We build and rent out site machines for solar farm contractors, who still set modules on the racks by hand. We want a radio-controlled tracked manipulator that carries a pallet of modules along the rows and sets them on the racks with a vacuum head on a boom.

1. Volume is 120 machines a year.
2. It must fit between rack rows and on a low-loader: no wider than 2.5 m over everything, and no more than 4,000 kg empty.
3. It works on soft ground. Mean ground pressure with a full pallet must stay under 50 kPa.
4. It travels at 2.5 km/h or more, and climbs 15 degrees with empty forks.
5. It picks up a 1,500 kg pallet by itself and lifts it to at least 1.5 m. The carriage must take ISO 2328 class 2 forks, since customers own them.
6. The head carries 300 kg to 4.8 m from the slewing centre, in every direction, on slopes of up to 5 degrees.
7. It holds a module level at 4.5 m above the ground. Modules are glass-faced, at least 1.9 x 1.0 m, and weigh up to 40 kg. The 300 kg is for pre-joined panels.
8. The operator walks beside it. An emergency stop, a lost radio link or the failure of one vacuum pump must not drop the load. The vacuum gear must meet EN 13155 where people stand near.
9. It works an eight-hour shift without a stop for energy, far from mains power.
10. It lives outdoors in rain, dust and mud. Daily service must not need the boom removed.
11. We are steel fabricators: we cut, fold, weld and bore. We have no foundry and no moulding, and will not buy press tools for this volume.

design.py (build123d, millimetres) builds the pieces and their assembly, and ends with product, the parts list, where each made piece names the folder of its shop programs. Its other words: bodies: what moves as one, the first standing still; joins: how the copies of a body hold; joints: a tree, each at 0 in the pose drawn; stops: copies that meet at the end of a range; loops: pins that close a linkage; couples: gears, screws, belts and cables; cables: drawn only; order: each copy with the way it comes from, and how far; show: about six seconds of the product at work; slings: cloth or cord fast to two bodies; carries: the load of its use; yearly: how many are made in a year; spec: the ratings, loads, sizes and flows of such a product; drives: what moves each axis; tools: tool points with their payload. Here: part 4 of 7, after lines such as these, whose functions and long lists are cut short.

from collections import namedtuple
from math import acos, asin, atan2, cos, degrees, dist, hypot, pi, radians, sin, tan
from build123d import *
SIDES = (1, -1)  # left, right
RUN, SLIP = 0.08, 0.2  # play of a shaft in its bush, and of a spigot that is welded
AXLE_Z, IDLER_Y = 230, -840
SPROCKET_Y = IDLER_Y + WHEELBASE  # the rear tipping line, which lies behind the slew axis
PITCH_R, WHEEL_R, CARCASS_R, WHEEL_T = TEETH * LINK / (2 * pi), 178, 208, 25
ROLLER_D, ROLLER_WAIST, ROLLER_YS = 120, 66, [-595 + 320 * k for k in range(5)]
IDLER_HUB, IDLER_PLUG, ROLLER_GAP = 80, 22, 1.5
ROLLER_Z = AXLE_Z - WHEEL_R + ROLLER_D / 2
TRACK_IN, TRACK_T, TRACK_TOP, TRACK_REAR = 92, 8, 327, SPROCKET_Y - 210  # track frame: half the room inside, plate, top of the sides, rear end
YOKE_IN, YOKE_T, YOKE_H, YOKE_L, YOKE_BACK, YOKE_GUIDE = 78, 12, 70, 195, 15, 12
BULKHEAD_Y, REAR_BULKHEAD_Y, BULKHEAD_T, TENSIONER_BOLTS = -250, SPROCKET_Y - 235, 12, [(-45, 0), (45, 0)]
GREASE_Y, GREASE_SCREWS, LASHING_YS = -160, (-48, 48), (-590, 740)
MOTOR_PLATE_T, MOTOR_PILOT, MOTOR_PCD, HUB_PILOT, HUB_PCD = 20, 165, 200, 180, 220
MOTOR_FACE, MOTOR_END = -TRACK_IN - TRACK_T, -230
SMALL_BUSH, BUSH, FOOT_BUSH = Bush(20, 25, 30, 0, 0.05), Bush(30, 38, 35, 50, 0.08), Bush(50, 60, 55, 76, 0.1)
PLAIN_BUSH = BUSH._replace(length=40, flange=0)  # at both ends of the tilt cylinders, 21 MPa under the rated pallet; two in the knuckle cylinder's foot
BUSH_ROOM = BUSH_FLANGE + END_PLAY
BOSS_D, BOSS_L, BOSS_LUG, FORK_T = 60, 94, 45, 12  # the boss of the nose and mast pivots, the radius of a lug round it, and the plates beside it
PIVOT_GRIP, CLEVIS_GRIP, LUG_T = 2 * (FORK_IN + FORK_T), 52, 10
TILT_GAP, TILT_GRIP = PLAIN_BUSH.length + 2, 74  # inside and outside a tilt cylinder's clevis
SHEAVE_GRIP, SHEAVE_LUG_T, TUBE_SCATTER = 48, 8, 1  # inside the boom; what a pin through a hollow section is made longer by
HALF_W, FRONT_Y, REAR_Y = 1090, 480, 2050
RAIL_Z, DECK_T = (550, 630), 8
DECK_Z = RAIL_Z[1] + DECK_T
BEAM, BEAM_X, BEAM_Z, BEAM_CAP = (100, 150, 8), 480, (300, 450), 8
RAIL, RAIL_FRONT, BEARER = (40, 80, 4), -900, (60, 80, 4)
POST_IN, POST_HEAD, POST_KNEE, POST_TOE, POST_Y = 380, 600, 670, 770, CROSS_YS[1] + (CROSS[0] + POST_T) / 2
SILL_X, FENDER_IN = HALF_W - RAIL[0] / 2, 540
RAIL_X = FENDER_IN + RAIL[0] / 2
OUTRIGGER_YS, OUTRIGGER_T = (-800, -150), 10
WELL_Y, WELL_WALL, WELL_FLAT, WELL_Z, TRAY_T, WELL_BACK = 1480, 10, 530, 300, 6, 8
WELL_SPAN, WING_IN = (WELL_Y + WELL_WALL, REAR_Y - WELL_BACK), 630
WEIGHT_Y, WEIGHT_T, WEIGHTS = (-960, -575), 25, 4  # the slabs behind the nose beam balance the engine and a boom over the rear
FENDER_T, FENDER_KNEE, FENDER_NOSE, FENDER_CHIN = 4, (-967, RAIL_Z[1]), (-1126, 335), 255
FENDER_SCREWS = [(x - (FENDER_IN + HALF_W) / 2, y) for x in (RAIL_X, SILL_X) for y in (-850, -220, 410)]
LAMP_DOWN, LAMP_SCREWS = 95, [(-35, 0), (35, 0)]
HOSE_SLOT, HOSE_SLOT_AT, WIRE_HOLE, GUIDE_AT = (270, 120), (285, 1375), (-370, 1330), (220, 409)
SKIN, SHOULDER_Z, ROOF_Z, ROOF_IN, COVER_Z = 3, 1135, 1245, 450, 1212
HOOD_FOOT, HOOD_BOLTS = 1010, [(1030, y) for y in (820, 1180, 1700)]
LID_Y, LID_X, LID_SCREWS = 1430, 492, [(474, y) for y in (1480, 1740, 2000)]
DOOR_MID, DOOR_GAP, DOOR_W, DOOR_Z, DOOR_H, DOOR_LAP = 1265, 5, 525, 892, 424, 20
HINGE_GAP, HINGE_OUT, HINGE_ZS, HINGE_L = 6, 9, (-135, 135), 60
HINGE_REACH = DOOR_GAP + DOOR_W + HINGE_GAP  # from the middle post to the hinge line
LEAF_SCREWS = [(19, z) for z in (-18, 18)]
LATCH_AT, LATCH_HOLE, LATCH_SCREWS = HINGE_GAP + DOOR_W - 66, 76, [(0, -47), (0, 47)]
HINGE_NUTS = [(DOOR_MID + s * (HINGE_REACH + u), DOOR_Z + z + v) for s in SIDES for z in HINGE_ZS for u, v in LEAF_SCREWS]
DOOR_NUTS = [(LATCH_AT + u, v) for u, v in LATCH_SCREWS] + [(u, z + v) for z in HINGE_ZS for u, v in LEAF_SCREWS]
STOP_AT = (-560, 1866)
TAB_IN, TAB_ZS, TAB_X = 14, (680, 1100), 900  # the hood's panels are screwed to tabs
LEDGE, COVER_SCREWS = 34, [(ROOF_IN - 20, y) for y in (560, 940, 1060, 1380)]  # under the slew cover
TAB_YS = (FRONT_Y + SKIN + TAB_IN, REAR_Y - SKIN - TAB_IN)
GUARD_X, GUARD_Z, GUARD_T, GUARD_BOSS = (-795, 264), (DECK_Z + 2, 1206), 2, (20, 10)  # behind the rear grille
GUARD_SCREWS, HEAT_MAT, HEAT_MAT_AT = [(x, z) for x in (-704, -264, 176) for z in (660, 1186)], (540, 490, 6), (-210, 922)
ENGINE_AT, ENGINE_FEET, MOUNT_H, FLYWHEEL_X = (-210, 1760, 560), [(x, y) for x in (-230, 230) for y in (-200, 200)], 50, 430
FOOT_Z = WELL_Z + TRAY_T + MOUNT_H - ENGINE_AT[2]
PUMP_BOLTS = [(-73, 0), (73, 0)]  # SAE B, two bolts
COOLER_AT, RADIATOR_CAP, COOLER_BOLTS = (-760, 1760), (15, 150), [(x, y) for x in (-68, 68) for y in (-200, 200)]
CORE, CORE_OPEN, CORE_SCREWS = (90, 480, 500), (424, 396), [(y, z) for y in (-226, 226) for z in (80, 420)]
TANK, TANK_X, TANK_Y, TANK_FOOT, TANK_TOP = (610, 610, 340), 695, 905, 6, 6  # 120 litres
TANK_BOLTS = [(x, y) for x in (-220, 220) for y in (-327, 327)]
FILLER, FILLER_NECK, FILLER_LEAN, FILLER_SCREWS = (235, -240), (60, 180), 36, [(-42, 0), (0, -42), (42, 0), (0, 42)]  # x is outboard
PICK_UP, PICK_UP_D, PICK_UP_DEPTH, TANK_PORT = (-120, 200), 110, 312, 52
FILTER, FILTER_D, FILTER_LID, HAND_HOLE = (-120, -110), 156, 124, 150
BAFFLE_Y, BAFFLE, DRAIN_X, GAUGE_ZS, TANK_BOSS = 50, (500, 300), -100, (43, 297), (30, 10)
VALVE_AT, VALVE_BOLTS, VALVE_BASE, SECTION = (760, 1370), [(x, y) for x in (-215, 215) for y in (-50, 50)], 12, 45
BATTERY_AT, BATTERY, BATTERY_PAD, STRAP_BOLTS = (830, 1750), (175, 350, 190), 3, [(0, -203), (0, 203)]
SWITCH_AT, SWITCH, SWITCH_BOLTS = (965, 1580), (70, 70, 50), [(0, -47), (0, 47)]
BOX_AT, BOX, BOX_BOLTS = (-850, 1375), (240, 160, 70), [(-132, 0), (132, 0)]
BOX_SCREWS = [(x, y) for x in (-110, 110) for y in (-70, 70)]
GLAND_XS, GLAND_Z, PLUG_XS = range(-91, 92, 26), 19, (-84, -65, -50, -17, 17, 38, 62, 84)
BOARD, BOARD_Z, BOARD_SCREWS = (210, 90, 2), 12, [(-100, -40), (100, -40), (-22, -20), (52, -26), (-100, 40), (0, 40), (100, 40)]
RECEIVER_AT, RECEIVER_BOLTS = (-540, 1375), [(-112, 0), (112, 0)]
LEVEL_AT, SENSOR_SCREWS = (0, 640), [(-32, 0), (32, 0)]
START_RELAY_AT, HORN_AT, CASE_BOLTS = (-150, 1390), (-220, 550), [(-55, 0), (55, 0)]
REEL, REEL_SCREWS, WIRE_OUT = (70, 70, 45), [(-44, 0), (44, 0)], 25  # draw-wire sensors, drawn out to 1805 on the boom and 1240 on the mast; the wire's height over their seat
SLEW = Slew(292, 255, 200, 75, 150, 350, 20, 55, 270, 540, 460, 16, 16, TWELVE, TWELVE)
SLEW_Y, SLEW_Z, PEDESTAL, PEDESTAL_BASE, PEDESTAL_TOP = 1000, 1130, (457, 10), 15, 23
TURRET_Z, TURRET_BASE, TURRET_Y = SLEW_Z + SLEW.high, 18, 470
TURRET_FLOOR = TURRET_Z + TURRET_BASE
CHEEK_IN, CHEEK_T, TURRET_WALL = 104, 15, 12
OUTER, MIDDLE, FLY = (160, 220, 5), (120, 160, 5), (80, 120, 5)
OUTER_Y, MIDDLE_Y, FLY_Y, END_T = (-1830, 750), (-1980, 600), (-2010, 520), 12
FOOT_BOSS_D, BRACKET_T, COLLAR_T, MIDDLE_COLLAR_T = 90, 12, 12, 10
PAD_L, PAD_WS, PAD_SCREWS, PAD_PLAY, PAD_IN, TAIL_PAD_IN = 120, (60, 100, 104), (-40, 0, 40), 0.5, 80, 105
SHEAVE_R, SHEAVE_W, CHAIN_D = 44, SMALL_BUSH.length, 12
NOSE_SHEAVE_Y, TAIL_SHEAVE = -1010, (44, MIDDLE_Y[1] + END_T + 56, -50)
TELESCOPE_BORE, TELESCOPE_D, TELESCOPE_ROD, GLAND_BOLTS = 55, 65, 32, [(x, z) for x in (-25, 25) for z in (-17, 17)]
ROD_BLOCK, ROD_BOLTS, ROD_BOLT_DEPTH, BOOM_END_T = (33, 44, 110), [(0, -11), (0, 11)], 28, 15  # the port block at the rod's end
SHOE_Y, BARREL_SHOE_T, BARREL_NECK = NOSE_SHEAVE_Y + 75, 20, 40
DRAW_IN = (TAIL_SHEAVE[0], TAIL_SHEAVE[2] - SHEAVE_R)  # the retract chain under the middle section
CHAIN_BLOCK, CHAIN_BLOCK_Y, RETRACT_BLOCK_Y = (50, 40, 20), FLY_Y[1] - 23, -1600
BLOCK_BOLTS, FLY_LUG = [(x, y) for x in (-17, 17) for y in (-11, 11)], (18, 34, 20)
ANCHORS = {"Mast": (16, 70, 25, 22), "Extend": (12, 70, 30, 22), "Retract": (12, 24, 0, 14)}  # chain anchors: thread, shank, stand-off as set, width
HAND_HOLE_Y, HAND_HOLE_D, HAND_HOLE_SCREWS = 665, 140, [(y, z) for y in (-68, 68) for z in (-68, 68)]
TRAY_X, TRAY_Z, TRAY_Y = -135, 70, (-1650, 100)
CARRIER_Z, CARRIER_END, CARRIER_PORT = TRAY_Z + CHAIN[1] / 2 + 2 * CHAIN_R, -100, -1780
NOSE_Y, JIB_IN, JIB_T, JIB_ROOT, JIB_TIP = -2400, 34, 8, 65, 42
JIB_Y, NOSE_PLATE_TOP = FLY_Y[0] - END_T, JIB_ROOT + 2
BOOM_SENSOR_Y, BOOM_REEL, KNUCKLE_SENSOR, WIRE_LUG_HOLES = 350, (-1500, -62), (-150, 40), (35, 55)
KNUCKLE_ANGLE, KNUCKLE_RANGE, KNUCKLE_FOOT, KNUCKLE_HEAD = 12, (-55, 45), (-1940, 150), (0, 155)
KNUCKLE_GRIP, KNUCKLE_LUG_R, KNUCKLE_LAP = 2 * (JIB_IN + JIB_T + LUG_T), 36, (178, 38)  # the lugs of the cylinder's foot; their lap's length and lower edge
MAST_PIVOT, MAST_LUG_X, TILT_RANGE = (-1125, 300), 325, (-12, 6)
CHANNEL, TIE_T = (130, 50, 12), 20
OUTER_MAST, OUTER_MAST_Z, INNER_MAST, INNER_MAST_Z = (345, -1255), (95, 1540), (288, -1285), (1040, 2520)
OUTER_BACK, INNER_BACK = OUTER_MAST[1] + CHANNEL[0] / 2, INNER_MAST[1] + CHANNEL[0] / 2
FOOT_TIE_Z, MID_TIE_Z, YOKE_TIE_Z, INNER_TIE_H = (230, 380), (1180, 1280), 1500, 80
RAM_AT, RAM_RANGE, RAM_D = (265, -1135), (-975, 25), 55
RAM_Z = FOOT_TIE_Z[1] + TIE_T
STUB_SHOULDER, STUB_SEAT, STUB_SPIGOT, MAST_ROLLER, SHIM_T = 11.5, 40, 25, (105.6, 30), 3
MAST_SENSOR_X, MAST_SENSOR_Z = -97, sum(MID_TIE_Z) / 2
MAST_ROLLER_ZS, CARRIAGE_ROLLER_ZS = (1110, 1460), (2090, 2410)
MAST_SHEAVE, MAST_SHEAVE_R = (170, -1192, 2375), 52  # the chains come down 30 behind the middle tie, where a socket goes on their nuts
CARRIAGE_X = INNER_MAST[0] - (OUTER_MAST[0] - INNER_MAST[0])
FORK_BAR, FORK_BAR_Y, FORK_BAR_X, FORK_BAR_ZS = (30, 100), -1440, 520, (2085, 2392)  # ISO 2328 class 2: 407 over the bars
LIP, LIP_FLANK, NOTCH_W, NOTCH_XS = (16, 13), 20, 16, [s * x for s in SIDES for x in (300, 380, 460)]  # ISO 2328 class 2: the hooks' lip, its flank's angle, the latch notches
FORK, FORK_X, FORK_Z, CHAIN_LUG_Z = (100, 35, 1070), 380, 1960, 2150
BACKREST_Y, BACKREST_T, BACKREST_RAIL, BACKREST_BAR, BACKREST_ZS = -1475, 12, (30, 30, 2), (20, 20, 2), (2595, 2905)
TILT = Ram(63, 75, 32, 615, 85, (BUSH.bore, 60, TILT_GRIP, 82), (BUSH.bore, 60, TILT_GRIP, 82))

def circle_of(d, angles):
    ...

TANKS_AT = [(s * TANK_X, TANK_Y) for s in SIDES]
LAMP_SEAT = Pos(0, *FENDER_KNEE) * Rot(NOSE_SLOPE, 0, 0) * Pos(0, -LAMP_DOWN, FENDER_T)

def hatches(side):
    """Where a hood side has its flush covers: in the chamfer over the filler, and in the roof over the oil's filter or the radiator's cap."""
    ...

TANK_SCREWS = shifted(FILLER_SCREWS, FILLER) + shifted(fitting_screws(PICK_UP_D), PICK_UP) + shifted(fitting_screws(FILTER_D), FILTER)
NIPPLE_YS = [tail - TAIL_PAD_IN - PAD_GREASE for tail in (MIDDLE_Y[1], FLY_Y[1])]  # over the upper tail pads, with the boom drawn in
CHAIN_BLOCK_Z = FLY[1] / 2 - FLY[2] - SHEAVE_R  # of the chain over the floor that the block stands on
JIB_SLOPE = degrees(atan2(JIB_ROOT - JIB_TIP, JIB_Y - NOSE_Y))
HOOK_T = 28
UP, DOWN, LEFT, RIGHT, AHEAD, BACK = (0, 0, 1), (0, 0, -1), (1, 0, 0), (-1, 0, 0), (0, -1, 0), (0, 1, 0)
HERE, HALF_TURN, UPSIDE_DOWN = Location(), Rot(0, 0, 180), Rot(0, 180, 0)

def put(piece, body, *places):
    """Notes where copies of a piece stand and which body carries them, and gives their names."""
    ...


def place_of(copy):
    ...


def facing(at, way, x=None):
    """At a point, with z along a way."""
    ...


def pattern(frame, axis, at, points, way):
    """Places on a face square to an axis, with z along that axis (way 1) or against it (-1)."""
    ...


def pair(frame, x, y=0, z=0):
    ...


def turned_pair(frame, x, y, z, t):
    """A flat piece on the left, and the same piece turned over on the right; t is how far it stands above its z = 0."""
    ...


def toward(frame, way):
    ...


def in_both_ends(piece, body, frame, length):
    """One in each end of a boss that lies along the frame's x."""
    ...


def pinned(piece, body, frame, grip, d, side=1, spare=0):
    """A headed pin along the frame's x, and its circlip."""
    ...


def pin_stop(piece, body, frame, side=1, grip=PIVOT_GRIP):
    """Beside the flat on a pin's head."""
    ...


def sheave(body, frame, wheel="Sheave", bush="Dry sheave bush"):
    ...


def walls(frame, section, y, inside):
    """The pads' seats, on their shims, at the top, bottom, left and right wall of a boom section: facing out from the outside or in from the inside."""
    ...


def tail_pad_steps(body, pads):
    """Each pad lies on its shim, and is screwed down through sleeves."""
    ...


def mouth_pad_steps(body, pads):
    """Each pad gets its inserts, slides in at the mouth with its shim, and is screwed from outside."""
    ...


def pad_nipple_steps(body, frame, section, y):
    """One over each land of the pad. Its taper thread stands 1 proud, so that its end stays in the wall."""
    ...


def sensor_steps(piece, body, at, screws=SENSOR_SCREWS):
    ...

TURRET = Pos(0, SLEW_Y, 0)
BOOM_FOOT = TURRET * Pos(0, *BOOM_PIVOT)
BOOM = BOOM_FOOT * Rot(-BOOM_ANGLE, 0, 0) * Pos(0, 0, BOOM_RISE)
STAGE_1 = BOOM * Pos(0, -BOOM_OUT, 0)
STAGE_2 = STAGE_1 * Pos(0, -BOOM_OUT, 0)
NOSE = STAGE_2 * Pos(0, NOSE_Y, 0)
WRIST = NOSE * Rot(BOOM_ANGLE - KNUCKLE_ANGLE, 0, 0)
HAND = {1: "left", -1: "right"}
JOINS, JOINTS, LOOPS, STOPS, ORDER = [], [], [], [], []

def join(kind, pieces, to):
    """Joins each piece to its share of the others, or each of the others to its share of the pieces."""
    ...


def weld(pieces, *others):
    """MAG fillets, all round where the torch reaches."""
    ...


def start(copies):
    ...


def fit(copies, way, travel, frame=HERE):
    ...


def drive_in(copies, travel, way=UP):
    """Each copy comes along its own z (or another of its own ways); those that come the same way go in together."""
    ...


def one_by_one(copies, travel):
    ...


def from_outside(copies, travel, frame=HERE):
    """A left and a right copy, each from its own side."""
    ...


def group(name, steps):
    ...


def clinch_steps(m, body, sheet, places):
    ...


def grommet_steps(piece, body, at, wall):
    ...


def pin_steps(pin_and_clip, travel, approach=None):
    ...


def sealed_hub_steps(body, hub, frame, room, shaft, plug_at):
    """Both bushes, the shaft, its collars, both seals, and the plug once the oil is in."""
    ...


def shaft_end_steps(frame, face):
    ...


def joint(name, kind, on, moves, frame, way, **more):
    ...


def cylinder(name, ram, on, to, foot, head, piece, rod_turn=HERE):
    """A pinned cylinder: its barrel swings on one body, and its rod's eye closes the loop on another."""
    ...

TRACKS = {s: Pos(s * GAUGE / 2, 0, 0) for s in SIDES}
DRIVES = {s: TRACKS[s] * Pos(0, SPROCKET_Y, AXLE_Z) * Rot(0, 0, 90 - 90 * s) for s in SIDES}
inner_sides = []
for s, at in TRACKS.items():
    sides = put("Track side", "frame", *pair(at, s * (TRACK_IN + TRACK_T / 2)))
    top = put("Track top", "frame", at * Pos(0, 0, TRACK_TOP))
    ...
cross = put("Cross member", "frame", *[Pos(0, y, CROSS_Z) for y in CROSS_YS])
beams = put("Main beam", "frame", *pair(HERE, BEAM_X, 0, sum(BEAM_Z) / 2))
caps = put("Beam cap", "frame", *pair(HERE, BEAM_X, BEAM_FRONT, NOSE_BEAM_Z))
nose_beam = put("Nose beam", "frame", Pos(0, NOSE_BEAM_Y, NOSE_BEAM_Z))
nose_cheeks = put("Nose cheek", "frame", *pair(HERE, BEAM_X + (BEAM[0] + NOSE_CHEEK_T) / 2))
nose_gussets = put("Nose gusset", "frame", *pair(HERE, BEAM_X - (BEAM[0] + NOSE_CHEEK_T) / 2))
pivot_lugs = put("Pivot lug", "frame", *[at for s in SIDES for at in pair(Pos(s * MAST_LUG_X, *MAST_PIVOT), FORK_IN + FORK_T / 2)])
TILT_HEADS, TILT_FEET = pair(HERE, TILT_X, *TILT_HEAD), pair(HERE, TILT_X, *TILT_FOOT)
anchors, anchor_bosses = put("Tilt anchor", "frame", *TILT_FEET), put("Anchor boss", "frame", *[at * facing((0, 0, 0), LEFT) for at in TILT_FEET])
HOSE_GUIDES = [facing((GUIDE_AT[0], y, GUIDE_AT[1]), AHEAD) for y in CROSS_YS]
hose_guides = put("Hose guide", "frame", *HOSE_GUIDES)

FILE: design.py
outriggers = put("Outrigger", "frame", *[Pos(0, y, 0) * turn for turn in (HERE, HALF_TURN) for y in OUTRIGGER_YS])
sills = put("Sill", "frame", *pair(HERE, SILL_X, 0, sum(RAIL_Z) / 2))
rails = put("Fender rail", "frame", *pair(HERE, RAIL_X, 0, sum(RAIL_Z) / 2))
posts = put("Deck post", "frame", *[Pos(0, POST_Y, 0) * turn for turn in (HERE, HALF_TURN)])
bearer = put("Deck bearer", "frame", Pos(0, FRONT_Y + BEARER[0] / 2, sum(RAIL_Z) / 2))
well_wall = put("Well wall", "frame", Pos(0, WELL_Y, 0))
tray = put("Engine tray", "frame", HERE)
well_back = put("Well back", "frame", Pos(0, WELL_SPAN[1], 0))
weights = put("Counterweight", "frame", *[Pos(0, 0, BEAM_Z[0] - k * WEIGHT_T) for k in range(WEIGHTS)])
MAST_PIVOTS = pair(HERE, MAST_LUG_X, *MAST_PIVOT)
pin_stops = [name for s, at in zip(SIDES, MAST_PIVOTS) for name in pin_stop("Pin stop", "frame", at, -s)]
DECK = Pos(0, 0, DECK_Z)
deck = put("Deck", "frame", DECK)
wings = put("Left wing", "frame", DECK) + put("Right wing", "frame", DECK)
battery_stops = put("Battery stop", "frame", *pair(DECK * Pos(*BATTERY_AT), (BATTERY[0] + LUG_T + 0.6) / 2))
pedestal_base = put("Pedestal base", "frame", TURRET * Pos(0, 0, BEAM_Z[1]))
webs = put("Pedestal web", "frame", *pair(TURRET, BEAM_X, 0, (BEAM_Z[1] + PEDESTAL_BASE + RAIL_Z[1]) / 2))
pedestal = put("Pedestal tube", "frame", TURRET)
pedestal_flange = put("Pedestal flange", "frame", TURRET * Pos(0, 0, SLEW_Z))
for member in cross:
    weld([member], inner_sides, beams)
weld(beams, caps, nose_cheeks, nose_gussets, outriggers, posts, well_wall, pedestal_base)
weld(nose_beam, caps, nose_cheeks, nose_gussets, pivot_lugs)
weld(anchors, cross[:1], anchor_bosses)
weld(hose_guides, cross)
weld(posts, cross[1:])
weld(outriggers, sills, rails)
weld(bearer, posts, sills, rails, deck)
weld(sills, well_wall, well_back, deck, wings)
weld(tray, well_wall, well_back)
weld(wings, well_back, deck)
weld(weights[:1], beams)
weld(weights[:-1], weights[1:])
weld(pin_stops, pivot_lugs[1:3])
weld(deck, well_wall)
weld(battery_stops, wings[:1])
weld(pedestal, pedestal_base, pedestal_flange, deck)
weld(webs, pedestal_base, deck)
ORDER += (start(["@left track frame"]) + fit(cross, RIGHT, 100) + fit(["@right track frame"], RIGHT, 100) + fit(anchors + beams + hose_guides, UP, 200) + fit(caps, AHEAD, 50) +
          fit(nose_gussets, UP, 250) + fit(nose_beam, AHEAD, 100) + from_outside(nose_cheeks, 40) + fit(pivot_lugs, AHEAD, 100) + drive_in(pin_stops, 20) + drive_in(anchor_bosses, 40) +
          [step for slab in weights for step in fit([slab], DOWN, 100)] +
          fit(posts, BACK, 1000) + fit(well_wall, BACK, 100) + fit(tray, BACK, 100) + fit(outriggers + pedestal_base, UP, 250) +
          fit(pedestal + webs + bearer, UP, 200) + fit(sills + rails, UP, 150) + fit(well_back, BACK, 100) + fit(deck, UP, 520) + fit(wings, UP, 100) + fit(pedestal_flange + battery_stops, UP, 100))
for at, guide in zip(HOSE_GUIDES, hose_guides):
    ORDER += grommet_steps("Large grommet", "frame", at, [guide])
ORDER += grommet_steps("Large grommet", "frame", DECK * Pos(*WIRE_HOLE), deck) + grommet_steps("Edge trim", "frame", DECK * Pos(*HOSE_SLOT_AT), deck)

# Running gear
for s, at in TRACKS.items():
    hand, idler = HAND[s], at * Pos(0, IDLER_Y, AXLE_Z)
    disc = put("Idler disc", f"{hand} idler", idler * facing((0, 0, 0), LEFT))
    hub = put("Idler hub", f"{hand} idler", idler * facing((0, 0, 0), LEFT))
    arms = put("Yoke arm", "frame", *pair(idler, YOKE_IN + YOKE_T / 2))
    back = put("Yoke back", "frame", idler * Pos(0, YOKE_L, 0))
    spring = put("Track tensioner", "frame", idler * Pos(0, YOKE_L + YOKE_BACK, 0))
    front_bolts = put("Tensioner bolt, thread lock", "frame", *pattern(idler, "Y", YOKE_L, TENSIONER_BOLTS, -1))
    rear_bolts = put("Tensioner bolt, thread lock", "frame", *pattern(at * Pos(0, 0, AXLE_Z), "Y", BULKHEAD_Y + BULKHEAD_T, TENSIONER_BOLTS, 1))
    weld(disc, hub)
    weld(arms, back)
    joint(f"{hand} idler", "hinge", "frame", f"{hand} idler", idler, LEFT)
    ORDER += group(f"{hand} idler", start(hub) + drive_in(disc, 100) + sealed_hub_steps(f"{hand} idler", hub, idler, YOKE_IN, "Idler shaft", (0, (IDLER_HUB - SLIP) / 2, IDLER_PLUG)))
    ORDER += group(f"{hand} yoke", start(back) + fit(arms, AHEAD, 40) + fit(spring, BACK, 40) + drive_in(front_bolts, 40) + fit([f"@{hand} idler"], AHEAD, 260) +
                   shaft_end_steps(idler, YOKE_IN + YOKE_T))
    ORDER += fit([f"@{hand} yoke"], AHEAD, 900) + drive_in(rear_bolts, 40)
    for k, y in enumerate(ROLLER_YS, 1):
        name, axle_at = f"{hand} roller {k}", at * Pos(0, y, ROLLER_Z)
        roller = put("Track roller", name, axle_at * facing((0, 0, 0), LEFT))
        joint(name, "hinge", "frame", name, axle_at, LEFT)
        ORDER += group(name, start(roller) + sealed_hub_steps(name, roller, axle_at, TRACK_IN, "Roller shaft", (0, ROLLER_WAIST / 2, 0)))
        ORDER += fit([f"@{name}"], DOWN, 150) + shaft_end_steps(axle_at, TRACK_IN + TRACK_T)
    drive = put("Travel motor", "frame", DRIVES[s]) + put("Travel hub", f"{hand} sprocket", DRIVES[s])
    motor_bolts = put("Travel drive bolt", "frame", *pattern(DRIVES[s], "X", MOTOR_FACE - MOTOR_PLATE_T, circle_of(MOTOR_PCD, range(0, 360, 45)), -1))
    sprocket = put("Sprocket", f"{hand} sprocket", DRIVES[s])
    hub_bolts = put("Travel drive bolt", f"{hand} sprocket", *pattern(DRIVES[s], "X", WHEEL_T / 2, circle_of(HUB_PCD, range(0, 360, 40)), 1))
    cover = at * Pos(-s * MOTOR_FACE, GREASE_Y, AXLE_Z) * Rot(0, 0, 90 - 90 * s)
    grease_cover = put("Grease cover", "frame", cover)
    cover_screws = put("Cover bolt, thread lock", "frame", *pattern(cover, "X", SKIN, [(y, 0) for y in GREASE_SCREWS], 1))
    joint(f"{hand} track", "hinge", "frame", f"{hand} sprocket", DRIVES[s], (s, 0, 0))
    ORDER += group(f"{hand} travel drive", start(drive) + drive_in(sprocket, 150, LEFT) + drive_in(hub_bolts, 55))
    ORDER += fit([f"@{hand} travel drive"], (s, 0, 0), 400) + drive_in(motor_bolts, 170) + drive_in(grease_cover, 30, LEFT) + drive_in(cover_screws, 20)
    ORDER += [{"put": put("Rubber track", "frame", at * Pos(0, SPROCKET_Y, AXLE_Z)), "in_place": "wound"}]  # levered on with the tensioner let down

# Engine bay
ENGINE = Pos(*ENGINE_AT)
PUMP = ENGINE * Pos(FLYWHEEL_X, 0, 0)
COOLER, VALVES, CELLS, MASTER, CONTROL, RADIO, LEVEL, START_RELAY, HORN = (DECK * Pos(*at) for at in (COOLER_AT, VALVE_AT, BATTERY_AT, SWITCH_AT, BOX_AT, RECEIVER_AT, LEVEL_AT,
                                                                                                       START_RELAY_AT, HORN_AT))
mounts = put("Engine mount", "frame", *pattern(ENGINE, "Z", FOOT_Z - MOUNT_H, ENGINE_FEET, 1))
ORDER += drive_in(mounts, 400) + drive_in(put("Mount bolt, thread lock", "frame", *pattern(ENGINE, "Z", FOOT_Z - MOUNT_H - TRAY_T, ENGINE_FEET, -1)), 30)
ORDER += group("power pack", start(put("Diesel engine", "frame", ENGINE)) + fit(put("Hydraulic pump", "frame", PUMP), LEFT, 40) +
               drive_in(put("Pump bolt", "frame", *pattern(PUMP, "X", 15, PUMP_BOLTS, 1)), 320))
ORDER += fit(["@power pack"], UP, 900) + one_by_one(put("Engine bolt, thread lock", "frame", *pattern(ENGINE, "Z", FOOT_Z + 12, ENGINE_FEET, 1)), 35)
ORDER += fit(put("Cooler", "frame", COOLER), RIGHT, 400) + one_by_one(put("Foot bolt, thread lock", "frame", *pattern(COOLER, "Z", 6, COOLER_BOLTS, 1)), 25)
duct, duct_edge = put("Cooler duct", "frame", HERE), put("Duct seal", "frame", HERE)
join("press", duct_edge, duct)
ORDER += group("cooler duct", start(duct) + fit(duct_edge, UP, 620)) + fit(["@cooler duct"], UP, 620)
ORDER += drive_in(put("Case screw, nylon patch", "frame", *pattern(COOLER, "X", -CORE[0] / 2 - SKIN, CORE_SCREWS, -1)), 20)
TANKS = {s: DECK * Pos(*at, TANK_FOOT) * Rot(0, 0, 90 - 90 * s) for s, at in zip(SIDES, TANKS_AT)}  # oil on the left, diesel on the right


def on_tank(s, x, y, z=0):
    """Over a tank's top; x is outboard."""
    return DECK * Pos(s * (TANK_X + x), TANK_Y + y, TANK_FOOT + TANK[2] + z)


for (s, at), name in zip(TANKS.items(), ("oil tank", "fuel tank")):
    shell, top = put("Tank shell", "frame", at), put("Tank top", "frame", on_tank(s, 0, 0, -TANK_TOP / 2) * Rot(0, 90 - 90 * s, 0))
    ends = put("Tank end", "frame", *[at * Pos(0, k * (TANK[1] - SKIN) / 2, 0) for k in SIDES])
    feet = put("Tank foot", "frame", *pair(at, TANK_BOLTS[-1][0]))
    baffle = put("Tank baffle", "frame", at * Pos(0, s * BAFFLE_Y, 0))
    seats = [at * Pos(DRAIN_X, 0, 0) * UPSIDE_DOWN, *pattern(at, "X", TANK[0] / 2, [(0, z) for z in GAUGE_ZS], 1)]
    bosses = put("Tank boss", "frame", *seats)
    fittings = (put("Filler neck", "frame", on_tank(s, *FILLER) * Rot(0, 0, 45 * s - 45)) + put("Tank pick-up", "frame", on_tank(s, *PICK_UP)) +
                put("Return filter" if s > 0 else "Tank cover", "frame", on_tank(s, *FILTER)))
    screws = put("Tank screw, thread sealant", "frame", *[on_tank(s, x, y, 4) for x, y in TANK_SCREWS])
    gauge = put("Level gauge", "frame", at * facing((TANK[0] / 2 + TANK_BOSS[1], 0, sum(GAUGE_ZS) / 2), LEFT))
    gauge_bolts = put("Gauge bolt", "frame", *[seat * Pos(0, 0, TANK_BOSS[1] + 20) for seat in seats[1:]])
    weld(shell, top, ends, feet, baffle, bosses)
    weld(top, ends)
    ORDER += group(name, start(shell) + fit(baffle, UP, 340) + fit(top, UP, 40) + fit(ends[:1], BACK, 40, at) + fit(ends[1:], AHEAD, 40, at) + fit(feet, DOWN, 40) + drive_in(bosses, 20) +
                   drive_in(fittings, 330) + one_by_one(screws, 14) + drive_in(gauge, 30) + drive_in(gauge_bolts, 40) +
                   drive_in(put("Drain plug", "frame", seats[0] * Pos(0, 0, TANK_BOSS[1])), 20))
    ORDER += fit([f"@{name}"], UP, 600) + drive_in(put("Foot bolt, thread lock", "frame", *pattern(at, "Z", 0, TANK_BOLTS, 1)), 25)
ORDER += fit(put("Valve bank", "frame", VALVES) + put("Battery", "frame", CELLS) + put("Control box", "frame", CONTROL) + put("Radio receiver", "frame", RADIO) +
             put("Battery switch", "frame", MASTER) + put("Inclinometer", "frame", LEVEL) + put("Start relay", "frame", START_RELAY) + put("Horn", "frame", HORN), UP, 600)
strap, strap_pad = put("Battery strap", "frame", CELLS), put("Battery pad", "frame", CELLS * Pos(0, 0, BATTERY[2]))
join("glue", strap_pad, strap)
ORDER += group("battery clamp", start(strap) + fit(strap_pad, DOWN, 250)) + fit(["@battery clamp"], UP, 250)
ORDER += fit(put("Relay board", "frame", CONTROL * Pos(0, 0, BOARD_Z)), UP, 250)
ORDER += drive_in(put("Valve bolt", "frame", *pattern(VALVES, "Z", VALVE_BASE, VALVE_BOLTS, 1)) + put("Cover bolt, thread lock", "frame", *pattern(CELLS, "Z", SKIN, STRAP_BOLTS, 1)) +
                  put("Case screw, nylon patch", "frame", *pattern(CONTROL, "Z", 4, BOX_BOLTS, 1), *pattern(RADIO, "Z", 4, RECEIVER_BOLTS, 1), *pattern(MASTER, "Z", 4, SWITCH_BOLTS, 1),
                      *pattern(START_RELAY, "Z", 4, CASE_BOLTS, 1), *pattern(HORN, "Z", 4, CASE_BOLTS, 1)) +
                  put("Sensor screw", "frame", *pattern(LEVEL, "Z", 4, SENSOR_SCREWS, 1)), 30)
ORDER += drive_in(put("Board screw", "frame", *pattern(CONTROL, "Z", BOARD_Z + BOARD[2], BOARD_SCREWS, 1)), 80)
ORDER += drive_in(put("Cable gland", "frame", *pattern(CONTROL, "Y", -BOX[1] / 2, [(x, GLAND_Z) for x in GLAND_XS], -1)), 20)
ORDER += fit(put("Control box lid", "frame", CONTROL * Pos(0, 0, BOX[2])), UP, 60) + drive_in(put("Lid screw", "frame", *pattern(CONTROL, "Z", BOX[2] + 4, BOX_SCREWS, 1)), 25)
SLEW_SEAT = TURRET * Pos(0, 0, SLEW_Z) * Rot(0, 0, 90)
ORDER += fit(put("Slew housing", "frame", SLEW_SEAT) + put("Slew ring", "turret", SLEW_SEAT), UP, 200)
ORDER += one_by_one(put("Slew bolt", "frame", *pattern(SLEW_SEAT, "Z", -PEDESTAL_TOP, circle_of(SLEW.fixed_pcd, SLEW.fixed_at), -1)), 60)

# Hood and doors: every panel comes off with the turret in place
def tab_seats(y, inward):
    """Where the two sides lie on an end panel's tabs."""
    spots = [((s * (HALF_W - SKIN), y, z), (s, 0, 0)) for s in SIDES for z in TAB_ZS] + [((s * TAB_X, y, ROOF_Z - SKIN), UP) for s in SIDES]
    return [facing(at, way, Vector(inward).cross(Vector(way))) for at, way in spots]


hoods = put("Left hood", "frame", HERE) + put("Right hood", "frame", HERE)
front, rear = put("Front panel", "frame", Pos(0, FRONT_Y, 0)), put("Rear panel", "frame", Pos(0, REAR_Y, 0))
STOP, seats = Pos(*STOP_AT, ROOF_Z), []
for name, panel, y, inward in zip(("hood front", "hood rear"), (front, rear), TAB_YS, (BACK, AHEAD)):
    tabs = put("Hood tab", "frame", *tab_seats(y, inward))
    seats += tab_seats(y, inward)
    weld(tabs, panel)
    ORDER += group(name, start(panel) + fit(tabs, inward, 40))
GUARD = Pos(0, REAR_Y - SKIN - GUARD_BOSS[1], 0)
bosses, guard, mat = put("Guard boss", "frame", *pattern(GUARD, "Y", 0, GUARD_SCREWS, 1)), put("Engine guard", "frame", GUARD), put("Heat mat", "frame", GUARD)
weld(bosses, rear)
join("glue", mat, guard)
ORDER += group("guarded rear", start(["@hood rear"]) + fit(bosses, AHEAD, 30) + fit(guard, AHEAD, 60) + fit(mat, AHEAD, 30) +
               drive_in(put("Panel screw, thread lock", "frame", *pattern(GUARD, "Y", -GUARD_T, GUARD_SCREWS, -1)), 20))
ORDER += fit(["@hood front"], UP, 700)
for s, hood in zip(SIDES, hoods):
    on_ledge, on_roof = (pattern(HERE, "Z", z, [(s * x, y) for x, y in screws], 1) for z, screws in ((COVER_Z, COVER_SCREWS), (ROOF_Z, LID_SCREWS)))
    seats += on_ledge
    steps = (start([hood]) + clinch_steps(6, "frame", [hood], [at * Pos(0, 0, -SKIN) * UPSIDE_DOWN for at in on_ledge + on_roof]) +
             clinch_steps(5, "frame", [hood], pattern(HERE, "X", s * (HALF_W - SKIN), HINGE_NUTS, -s)))
    covers = put("Hatch cover", "frame", hatches(s)[0]) + put("Filter hatch cover" if s > 0 else "Hatch cover", "frame", hatches(s)[1])
    join("press", covers, [hood])
    if s < 0:
        steps += drive_in(put("Stop button", "frame", STOP), 60) + drive_in(put("Stop button nut", "frame", STOP * Pos(0, 0, -SKIN) * UPSIDE_DOWN), 55)
    ORDER += group(f"{HAND[s]} hood", steps) + [{"put": [f"@{HAND[s]} hood"], "path": [[s * 120, 0, 0], [0, 0, 700]]}] + drive_in(covers, 20)
for piece, way in (("Front slew cover", -1), ("Rear slew cover", 1)):
    ORDER += [{"put": put(piece, "frame", Pos(0, 0, COVER_Z)), "path": [[0, 0, 10], [0, way * 300, 0], [0, 0, 200]]}]
ORDER += fit(["@guarded rear"], BACK, 60) + drive_in(put("Panel screw, thread lock", "frame", *[at * Pos(0, 0, SKIN) for at in seats]), 20)
for s in SIDES:
    ORDER += [{"put": put("Cover bolt, thread lock", "frame", *pattern(DECK, "Z", SKIN, [(s * x, y) for x, y in HOOD_BOLTS], 1)), "path": [[0, 0, 150], [s * 200, 0, 0]]}]
    for end, which in ((-1, "front"), (1, "rear")):
        name, at = f"{HAND[s]} {which} door", facing((s * HALF_W, DOOR_MID + end * HINGE_REACH, DOOR_Z), (s, 0, 0), (0, -end, 0))
        latch, hinges = at * Pos(LATCH_AT, 0, SKIN), [at * Pos(0, y, 0) for y in HINGE_ZS]
        door, dish, handle = put("Door", name, at), put("Latch dish", name, latch), put("Latch handle", f"{name} latch", latch)
        fixed, leaves = put("Hinge pin leaf", "frame", *hinges), put("Hinge door leaf", name, *hinges)
        latch_screws = put("Door screw, thread lock", name, *pattern(latch, "Z", 3, LATCH_SCREWS, 1))
        leaf_screws = (put("Door screw, thread lock", name, *[p for hinge in hinges for p in pattern(hinge, "Z", 2 * SKIN, LEAF_SCREWS, 1)]) +
                       put("Hinge screw, thread lock", "frame", *[p for hinge in hinges for p in pattern(hinge * HALF_TURN, "Z", 2 * SKIN, LEAF_SCREWS, 1)]))
        joint(f"{name} latch", "hinge", name, f"{name} latch", latch, UP, holds_by=dish + handle)
        joint(name, "hinge", "frame", name, at * Pos(0, 0, HINGE_OUT), AHEAD, range=[0, 90], after={f"{name} latch": 90}, holds_by=[leaves[0], fixed[0]])
        STOPS.append({"joint": name, "at": 90, "between": [leaves[0], fixed[0]]})
        ORDER += group(name, start(door) + clinch_steps(5, name, door, pattern(at, "Z", 0, DOOR_NUTS, -1)))
        ORDER += fit([f"@{name}"], UP, 40, at) + [step for leaf_pair in zip(fixed, leaves) for step in drive_in(leaf_pair, 40)] + drive_in(leaf_screws, 20)
        ORDER += [{"put": dish + handle, "path": [toward(at, (-20, 0, 0)), toward(at, (0, 0, 50))]}] + drive_in(latch_screws, 20)
ORDER += fit(put("Engine lid", "frame", HERE), UP, 80)
ORDER += drive_in(put("Lid thumb screw", "frame", *pattern(HERE, "Z", ROOF_Z + SKIN, [(s * x, y) for s in SIDES for x, y in LID_SCREWS], 1)), 20)

# Fenders and lamps
FENDERS = {s: Pos(s * (FENDER_IN + HALF_W) / 2, 0, 0) for s in SIDES}
for s, at in FENDERS.items():
    fender, cheeks = put("Fender", "frame", at), put("Fender cheek", "frame", *pair(at, (HALF_W - FENDER_IN - FENDER_T) / 2))
    lamp = put("Lamp body", "frame", at * LAMP_SEAT) + put("Lamp lens", "frame", at * LAMP_SEAT)
    lamp_screws = put("Panel screw, thread lock", "frame", *pattern(at * LAMP_SEAT, "Z", -FENDER_T, LAMP_SCREWS, -1))
    weld(fender, cheeks)
    for x, rail in zip((RAIL_X, SILL_X), (rails, sills)):
        nuts = put("Rivet nut", "frame", *pattern(HERE, "Z", RAIL_Z[1], [(s * x, y) for u, y in FENDER_SCREWS if u > 0], 1))
        join("crimp", nuts, [rail[SIDES.index(s)]])
        ORDER += drive_in(nuts, 25)
    ORDER += group(f"{HAND[s]} fender", start(fender) + from_outside(cheeks, 30) + grommet_steps("Grommet", "frame", at * LAMP_SEAT * Pos(0, 0, -FENDER_T) * UPSIDE_DOWN, fender) +
                   drive_in(lamp, 40) + drive_in(lamp_screws, 20)) + fit([f"@{HAND[s]} fender"], (0, -0.707, 0.707), 400)
    ORDER += drive_in(put("Fender screw, thread lock", "frame", *pattern(at, "Z", RAIL_Z[1] + FENDER_T, FENDER_SCREWS, 1)), 20)


# Mast
def roller_set(body, x, y, zs):
    """Stubs, left ones first, and the steps that fit their shims and guide rollers."""
    seats = [facing((s * x, y, z), (s, 0, 0)) for s in SIDES for z in zs]
    stubs, shims = put("Roller stub", body, *seats), put("Roller shim", body, *[at * Pos(0, 0, STUB_SHOULDER) for at in seats])
    rollers = put("Mast roller", body, *[at * Pos(0, 0, STUB_SHOULDER + SHIM_T) for at in seats])
    join("press", rollers, stubs)
    return stubs, drive_in(shims, 40) + drive_in(rollers, 40)


def anchored(kind, body, at, t):
    """A chain anchor in a plate of thickness t, between the two nuts that set the chain's length and lock each other."""
    return put(f"{kind} chain anchor", body, at * Pos(0, 0, ANCHORS[kind][2])), put(f"{kind} anchor nut", body, at, at * Pos(0, 0, -t) * UPSIDE_DOWN)


def anchor_steps(anchors_and_nuts, travel=60):
    steps = []
    for anchor, nuts in anchors_and_nuts:
        name = anchor[0].lower()
        ORDER.extend(group(name, start(anchor) + drive_in(nuts[:1], 60, DOWN)))
        steps += fit([f"@{name}"], UP, travel, place_of(anchor[0])) + drive_in(nuts[1:], 40)
    return steps


sides = put("Carriage side", "carriage", *pair(HERE, CARRIAGE_X - TIE_T / 2))
bars = put("Fork bar", "carriage", *[Pos(0, FORK_BAR_Y, z) * turn for z, turn in zip(FORK_BAR_ZS, (UPSIDE_DOWN, HERE))])
lugs = put("Chain lug", "carriage", *turned_pair(HERE, MAST_SHEAVE[0], MAST_SHEAVE[1] - MAST_SHEAVE_R, CHAIN_LUG_Z, TIE_T))
stubs, roller_steps = roller_set("carriage", CARRIAGE_X, INNER_MAST[1], CARRIAGE_ROLLER_ZS)
chain_ends = [anchored("Mast", "carriage", at, TIE_T) for at in pair(HERE, MAST_SHEAVE[0], MAST_SHEAVE[1] - MAST_SHEAVE_R, CHAIN_LUG_Z + TIE_T)]
weld(sides, bars[:1], bars[1:], lugs, stubs)
ORDER += group("carriage", start(bars[:1]) + fit(sides, BACK, 50) + fit(bars[1:], AHEAD, 50) + fit(lugs, BACK, 100) + drive_in(stubs, 30) + roller_steps + anchor_steps(chain_ends))

uprights = [name for s, piece in zip(SIDES, ("Left inner upright", "Right inner upright")) for name in put(piece, "inner mast", Pos(s * INNER_MAST[0], INNER_MAST[1], 0) * Rot(0, 0, 90 * s))]
ties = put("Inner tie", "inner mast", Pos(0, INNER_BACK, INNER_MAST_Z[0]), Pos(0, INNER_BACK, INNER_MAST_Z[1] - INNER_TIE_H))
brackets = put("Ram bracket", "inner mast", *turned_pair(HERE, *RAM_AT, INNER_MAST_Z[1], TIE_T))
MAST_SHEAVES = dict(zip(SIDES, pair(HERE, *MAST_SHEAVE)))
lugs = put("Sheave lug", "inner mast", *[p for at in MAST_SHEAVES.values() for p in pair(at, (CLEVIS_GRIP - LUG_T) / 2)])
stubs, roller_steps = roller_set("inner mast", INNER_MAST[0], OUTER_MAST[1], MAST_ROLLER_ZS)
weld(uprights, ties[:1], ties[1:], stubs, brackets)
wire_lug = put("Mast wire lug", "inner mast", Pos(0, INNER_BACK + TIE_T, INNER_MAST_Z[1] - INNER_TIE_H / 2) * Rot(0, 0, 90))
weld(ties[1:], lugs, brackets, wire_lug)
weld(lugs, brackets)
steps = start(ties[:1]) + fit(uprights, AHEAD, 50) + fit(ties[1:], BACK, 50) + fit(lugs + wire_lug, BACK, 80) + fit(brackets, UP, 50) + drive_in(stubs, 30) + roller_steps
for s, at in MAST_SHEAVES.items():
    name = f"{HAND[s]} mast sheave"
    wheel, bushing = sheave(name, at, "Mast sheave", "Sheave bush")
    join("press", bushing, wheel)
    joint(name, "hinge", "inner mast", name, at, LEFT)
    ORDER += group(name, start(wheel) + drive_in(bushing, 35))
    steps += fit([f"@{name}"], DOWN, 120) + pin_steps(pinned("Clevis pin", "inner mast", at, CLEVIS_GRIP, SMALL_BUSH.bore, -s), 70)
ORDER += group("inner mast", steps + fit(["@carriage"], DOWN, 1500))

uprights = put("Outer upright", "mast", *[Pos(s * OUTER_MAST[0], OUTER_MAST[1], 0) * Rot(0, 0, 90 * s) for s in SIDES])
foot_tie, middle_tie = put("Foot tie", "mast", Pos(0, OUTER_BACK, FOOT_TIE_Z[0])), put("Middle tie", "mast", Pos(0, OUTER_BACK, MID_TIE_Z[0]))
top_tie = put("Top tie", "mast", Pos(0, OUTER_BACK, YOKE_TIE_Z))
lugs, tilt_lugs = put("Mast lug", "mast", *MAST_PIVOTS), put("Tilt lug", "mast", *TILT_HEADS)
bosses = put("Pivot boss", "mast", *[at * facing((0, 0, 0), LEFT) for at in MAST_PIVOTS])
bushes = [name for at in MAST_PIVOTS for name in in_both_ends("Flanged bush", "mast", at, BOSS_L)]
feet = put("Ram foot", "mast", *pair(HERE, *RAM_AT, FOOT_TIE_Z[1]))
steadies = put("Ram steady", "mast", *turned_pair(HERE, *RAM_AT, MID_TIE_Z[1], -TIE_T))
tilt_bosses = put("Tilt boss", "mast", *[at * facing((0, 0, 0), LEFT) for at in TILT_HEADS])
tilt_bushes = put("Plain bush", "mast", *[at * facing((PLAIN_BUSH.length / 2, 0, 0), LEFT) for at in TILT_HEADS])
anchor_bushes = put("Plain bush", "frame", *[at * facing((PLAIN_BUSH.length / 2, 0, 0), LEFT) for at in TILT_FEET])
chain_ends = [anchored("Mast", "mast", at, TIE_T) for at in pair(HERE, MAST_SHEAVE[0], MAST_SHEAVE[1] + MAST_SHEAVE_R, MID_TIE_Z[1])]
weld(uprights, foot_tie, middle_tie, top_tie, tilt_lugs)
weld(foot_tie, lugs, feet)
weld(lugs + tilt_lugs, bosses + tilt_bosses)
weld(steadies, middle_tie)
join("press", bushes, bosses)
join("press", tilt_bushes + anchor_bushes, tilt_bosses + anchor_bosses)
steps = (start(foot_tie) + fit(uprights, AHEAD, 50) + fit(middle_tie + top_tie + lugs, BACK, 60) + drive_in(bosses, 80) + fit(feet + steadies, BACK, 60) + from_outside(tilt_lugs, 40) +
         from_outside(tilt_bosses, 40) + drive_in(bushes, 45) + drive_in(tilt_bushes, 50) + anchor_steps(chain_ends))
for at in pair(HERE, *RAM_AT):
    steps += fit(put("Mast ram barrel", "mast", at * Pos(0, 0, RAM_Z)) + put("Mast ram rod", "inner mast", at * Pos(0, 0, INNER_MAST_Z[1])), UP, 1200)
    steps += drive_in(put("Ram bolt, thread lock", "mast", at * Pos(0, 0, FOOT_TIE_Z[1]) * UPSIDE_DOWN), 42)
steps += fit(["@inner mast"], UP, 1600) + drive_in(put("Ram bolt, thread lock", "inner mast", *pair(HERE, *RAM_AT, INNER_MAST_Z[1] + TIE_T)), 50)
MAST_REEL, MAST_SENSOR = (facing((x, OUTER_BACK + TIE_T, MAST_SENSOR_Z), BACK) for x in (0, MAST_SENSOR_X))
steps += sensor_steps("Length sensor", "mast", MAST_REEL, REEL_SCREWS) + sensor_steps("Inclinometer", "mast", MAST_SENSOR)
ORDER += group("mast", steps) + drive_in(anchor_bushes, 50) + fit(["@mast"], AHEAD, 300)
for s, pivot, foot, head in zip(SIDES, MAST_PIVOTS, TILT_FEET, TILT_HEADS):
    ORDER += pin_steps(pinned("Pivot pin", "frame", pivot, PIVOT_GRIP, BUSH.bore, -s), 150)
    name = f"{HAND[s]} tilt cylinder"
    tube, rod = cylinder(name, TILT, "frame", "mast", foot, head, "Tilt cylinder", Rot(0, 0, 90 - 90 * s))  # each rod's pin stop faces outboard
    ORDER += fit([tube, rod], UP, 200) + pin_steps(pinned("Tilt pin", f"{name} barrel", place_of(tube), TILT_GRIP, BUSH.bore), 90)
    ORDER += pin_steps(pinned("Tilt pin", f"{name} rod", place_of(rod), TILT_GRIP, BUSH.bore), 90, [0, 200, 300])
FORKS = pair(HERE, FORK_X, FORK_BAR_Y - FORK_BAR[0] / 2, FORK_Z)
ORDER += from_outside(put("Fork", "carriage", *FORKS), 220)
ORDER += drive_in(put("Fork latch", "carriage", *pair(HERE, FORK_X, FORK_BAR_Y + (LIP[0] - FORK_BAR[0]) / 2, FORK_BAR_ZS[1] + FORK_BAR[1] / 2 + HOOK_T)), 50)
posts = put("Backrest post", "carriage", *pair(HERE, FORK_BAR_X + BACKREST_T / 2))
rails = put("Backrest rail", "carriage", *[Pos(0, BACKREST_Y, z) for z in BACKREST_ZS])
bars = put("Backrest bar", "carriage", *[Pos(k * FORK_BAR_X / 3, BACKREST_Y, sum(BACKREST_ZS) / 2) for k in range(-2, 3)])
for rail in rails:
    weld([rail], posts, bars)
ORDER += group("backrest", start(rails[:1]) + fit(bars, UP, 40) + fit(rails[1:], UP, 40) + from_outside(posts, 40)) + fit(["@backrest"], UP, 600)
ORDER += drive_in(put("Backrest bolt, thread lock", "carriage", *[facing((s * (FORK_BAR_X + BACKREST_T), FORK_BAR_Y, z), (s, 0, 0)) for s in SIDES for z in FORK_BAR_ZS]), 40)
joint("mast tilt", "hinge", "frame", "mast", Pos(0, *MAST_PIVOT), LEFT, range=TILT_RANGE)
joint("mast lift", "slide", "mast", "inner mast", Pos(0, INNER_MAST[1], INNER_MAST_Z[0]), UP, range=RAM_RANGE)
joint("carriage", "slide", "inner mast", "carriage", Pos(0, INNER_MAST[1], FORK_BAR_ZS[0]), UP, range=RAM_RANGE)

# Turret
base = put("Turret base", "turret", TURRET * Pos(0, 0, TURRET_Z))
cheeks = put("Turret cheek", "turret", *pair(TURRET, CHEEK_IN + CHEEK_T / 2))
ends = put("Turret front", "turret", TURRET * Pos(0, 16 - TURRET_Y, TURRET_FLOOR)) + put("Turret back", "turret", TURRET * Pos(0, TURRET_Y - 16, TURRET_FLOOR))
weld(cheeks, base, ends[:1], ends[1:])
weld(ends, base)
ORDER += group("turret", start(base) + fit(ends, UP, 50) + from_outside(cheeks, 60)) + fit(["@turret"], UP, 200)
ORDER += drive_in(put("Slew bolt", "turret", *pattern(TURRET, "Z", TURRET_FLOOR, circle_of(SLEW.ring_pcd, SLEW.ring_at), 1)), 60)
joint("slew", "hinge", "frame", "turret", TURRET * Pos(0, 0, TURRET_Z), UP, range=[-180, 180])

# Boom: fly section, with the telescope cylinder inside
tube, nose_plate = put("Fly section", "fly section", STAGE_2), put("Nose plate", "fly section", STAGE_2 * Pos(0, FLY_Y[0], 0))
lugs = put("Knuckle lug", "fly section", *pair(STAGE_2, (KNUCKLE_GRIP - LUG_T) / 2))
KNUCKLE_ENDS = STAGE_2 * Pos(0, *KNUCKLE_FOOT), WRIST * Pos(0, *KNUCKLE_HEAD)
pin_stops = pin_stop("Knuckle pin stop", "fly section", KNUCKLE_ENDS[0], grip=KNUCKLE_GRIP)
cheeks = put("Jib cheek", "fly section", *pair(NOSE, JIB_IN + JIB_T / 2))
flanges = put("Jib flange", "fly section", *[STAGE_2 * turn * Pos(0, JIB_Y, JIB_ROOT - 11) * Rot(JIB_SLOPE, 0, 0) for turn in (HERE, UPSIDE_DOWN)])
boss = put("Pivot boss", "fly section", NOSE * facing((0, 0, 0), LEFT))
bushes = in_both_ends("Flanged bush", "fly section", NOSE, BOSS_L)
CARRIER = STAGE_2 * Pos(TRAY_X, 0, CARRIER_Z)
carrier = put("Carrier tube", "fly section", CARRIER)
FLY_LUG_AT = STAGE_2 * Pos(TAIL_SHEAVE[0], FLY_Y[1], TAIL_SHEAVE[2] + SHEAVE_R)
FLY_ANCHOR = FLY_LUG_AT * facing((0, FLY_LUG[1], 0), BACK)
chain_lug = put("Fly chain lug", "fly section", FLY_LUG_AT)
seats = walls(STAGE_2, FLY, FLY_Y[1] - TAIL_PAD_IN, False)
tail_steps = tail_pad_steps("fly section", put("Thin tail pad", "fly section", *seats))
NOSE_SHEAVE = STAGE_1 * Pos(0, NOSE_SHEAVE_Y, 0)
wheel, bushing = sheave("extend sheave", NOSE_SHEAVE)
telescope = put("Telescope barrel", "middle section", STAGE_1) + put("Telescope rod", "boom", BOOM)
shoes = put("Barrel shoe", "middle section", *[STAGE_1 * Pos(0, SHOE_Y, 0) * turn for turn in (HERE, UPSIDE_DOWN)])

def chain_block(kind, body, floor, way):
    """A block on a section's floor with the anchor that is screwed into it: the anchor's place, and the step that bolts the block from below."""
    face = floor * facing((0, way[1] * CHAIN_BLOCK[1] / 2, CHAIN_BLOCK_Z), way)
    ORDER.extend(group(f"{kind.lower()} block", start(put("Chain block", body, floor * Pos(0, 0, CHAIN_BLOCK[2] / 2))) + drive_in(put(f"{kind} chain anchor", body, face), 80)))
    return face, drive_in(put("Block bolt, thread lock", body, *pattern(floor, "Z", -FLY[2], BLOCK_BOLTS, -1)), 25)


EXTEND_ANCHOR, block_bolts = chain_block("Extend", "fly section", STAGE_2 * Pos(0, CHAIN_BLOCK_Y, FLY[2] - FLY[1] / 2), AHEAD)
weld(nose_plate, tube, cheeks, lugs, flanges, carrier)
weld(cheeks, lugs, boss, flanges[:1], flanges[1:])
weld(chain_lug, tube)
weld(pin_stops, lugs[:1])
join("press", bushes, boss)
join("press", bushing, wheel)
ORDER += group("extend sheave", start(wheel) + drive_in(bushing, 35))
ORDER += group("telescope cylinder", start(telescope) + fit(["@extend sheave"], AHEAD, 100, BOOM) + pin_steps(pinned("Sheave pin", "middle section", NOSE_SHEAVE, SHEAVE_GRIP, SMALL_BUSH.bore), 70) +
               from_outside(shoes, 40, BOOM))
ORDER += group("fly section", start(tube) + fit(nose_plate, AHEAD, 40, BOOM) + fit(cheeks, AHEAD, 40, BOOM) + drive_in(flanges, 40) + fit(lugs, UP, 300, BOOM) + drive_in(boss, 100) +
               drive_in(pin_stops, 20) + fit(carrier, BACK, 60, BOOM) + drive_in(chain_lug, 30, LEFT) + drive_in(bushes, 45) + tail_steps + fit(["@telescope cylinder"], BACK, 1200, BOOM) +
               [{"put": ["@extend block"], "path": [toward(BOOM, (0, 90, 0)), toward(BOOM, (0, 0, -60))]}] + block_bolts + drive_in(put("Retract chain anchor", "fly section", FLY_ANCHOR), 30))

# Boom: middle section
tube, end = put("Middle section", "middle section", STAGE_1), put("Middle end", "middle section", STAGE_1 * Pos(0, MIDDLE_Y[1], 0))
collars = put("Middle collar", "middle section", *pair(STAGE_1, (MIDDLE[0] + MIDDLE_COLLAR_T) / 2))
bars = put("Middle collar bar", "middle section", *[STAGE_1 * Pos(0, MIDDLE_Y[0] + 14, s * (MIDDLE[1] + END_T) / 2) for s in SIDES])
guide = put("Carrier guide", "middle section", STAGE_1 * Pos(0, MIDDLE_Y[0] + 30, 0))
RETRACT_SHEAVE = STAGE_1 * Pos(*TAIL_SHEAVE)
lugs = put("Tail sheave lug", "middle section", *pair(RETRACT_SHEAVE, (SHEAVE_GRIP - SHEAVE_LUG_T) / 2))
wheel, bushing = sheave("retract sheave", RETRACT_SHEAVE)
WIRE_END = STAGE_1 * Pos(-MIDDLE[0] / 2 - MIDDLE_COLLAR_T, MIDDLE_Y[0] + 20, BOOM_REEL[1]) * Rot(0, 0, 180) * Rot(90, 0, 0)
wire_lug = put("Wire lug", "middle section", WIRE_END)
seats = walls(STAGE_1, MIDDLE, MIDDLE_Y[1] - TAIL_PAD_IN, False)
tail_pads = put("Wide tail pad", "middle section", seats[0]) + put("Thick tail pad", "middle section", seats[1]) + put("Thin tail pad", "middle section", *seats[2:])
tail_steps = tail_pad_steps("middle section", tail_pads)
seats = walls(STAGE_1, MIDDLE, MIDDLE_Y[0] + PAD_IN, True)
weld(tube, end, collars, bars)
weld(collars, bars[:1], bars[1:])
weld(guide + wire_lug, collars[1:])
weld(lugs, end)
join("press", bushing, wheel)
ORDER += group("retract sheave", start(wheel) + drive_in(bushing, 35))
pad_steps = mouth_pad_steps("middle section", put("Thin mouth pad", "middle section", *seats))
ORDER += group("middle section", start(tube) + fit(end, BACK, 40, BOOM) + from_outside(collars, 40, BOOM) + fit(bars, AHEAD, 60, BOOM) + fit(guide + wire_lug, RIGHT, 40, BOOM) +
               fit(lugs, BACK, 40, BOOM) + tail_steps + pad_nipple_steps("middle section", STAGE_1, MIDDLE, NIPPLE_YS[1]) + fit(["@fly section"], AHEAD, 3300, BOOM) +
               drive_in(put("Gland bolt", "middle section", *pattern(STAGE_1, "Y", MIDDLE_Y[1] + END_T, GLAND_BOLTS, 1)), 40) + fit(["@retract sheave"], BACK, 160, BOOM) +
               pin_steps(pinned("Sheave pin", "middle section", RETRACT_SHEAVE, SHEAVE_GRIP, SMALL_BUSH.bore), 70) + pad_steps)

# Boom: outer section
tube, end = put("Outer section", "boom", BOOM), put("Boom end", "boom", BOOM * Pos(0, OUTER_Y[1], 0))
brackets = put("Foot bracket", "boom", *pair(BOOM, (OUTER[0] + BRACKET_T) / 2))
boss = put("Foot boss", "boom", BOOM_FOOT * facing((0, 0, 0), LEFT))
bushes = in_both_ends("Foot bush", "boom", BOOM_FOOT, 2 * (CHEEK_IN - BUSH_ROOM))
collars = put("Outer collar", "boom", *pair(BOOM, (OUTER[0] + COLLAR_T) / 2))
bars = put("Outer collar bar", "boom", *[BOOM * turn * Pos(0, OUTER_Y[0], -OUTER[1] / 2 - 20) for turn in (HERE, UPSIDE_DOWN)])
pad_bar = put("Outer collar bar", "boom", BOOM * Pos(0, OUTER_Y[0] + PAD_IN + 10, -OUTER[1] / 2 - 20))  # under the pad that bears the boom
TRAY = BOOM * Pos(TRAY_X, 0, TRAY_Z)
chain_tray = put("Chain tray", "boom", TRAY)
seats = walls(BOOM, OUTER, OUTER_Y[0] + PAD_IN, True)
anchor, nuts = anchored("Extend", "boom", BOOM * facing((0, OUTER_Y[1], SHEAVE_R), AHEAD), BOOM_END_T)  # tensions both chains; it is pinned and set through the hand hole
TENSION_ANCHOR = place_of(anchor[0])
ORDER += group("tension anchor", start(anchor) + drive_in(nuts[:1], 60, DOWN))
RETRACT_ANCHOR, block_bolts = chain_block("Retract", "boom", BOOM * Pos(DRAW_IN[0], RETRACT_BLOCK_Y, OUTER[2] - OUTER[1] / 2), BACK)
HAND_HOLE_AT, REEL_AT = BOOM * Pos(-OUTER[0] / 2, HAND_HOLE_Y, 0), BOOM * facing((-OUTER[0] / 2, *BOOM_REEL), RIGHT)
BOOM_SENSOR = BOOM * facing((-OUTER[0] / 2, BOOM_SENSOR_Y, 0), RIGHT)
weld(tube, end, brackets, collars, bars, pad_bar, chain_tray)
weld(brackets, boss)
weld(collars, bars[:1], bars[1:], pad_bar)
join("press", bushes, boss)
pad_steps = mouth_pad_steps("boom", put("Thick mouth pad", "boom", *seats[:2]) + put("Thin mouth pad", "boom", *seats[2:]))
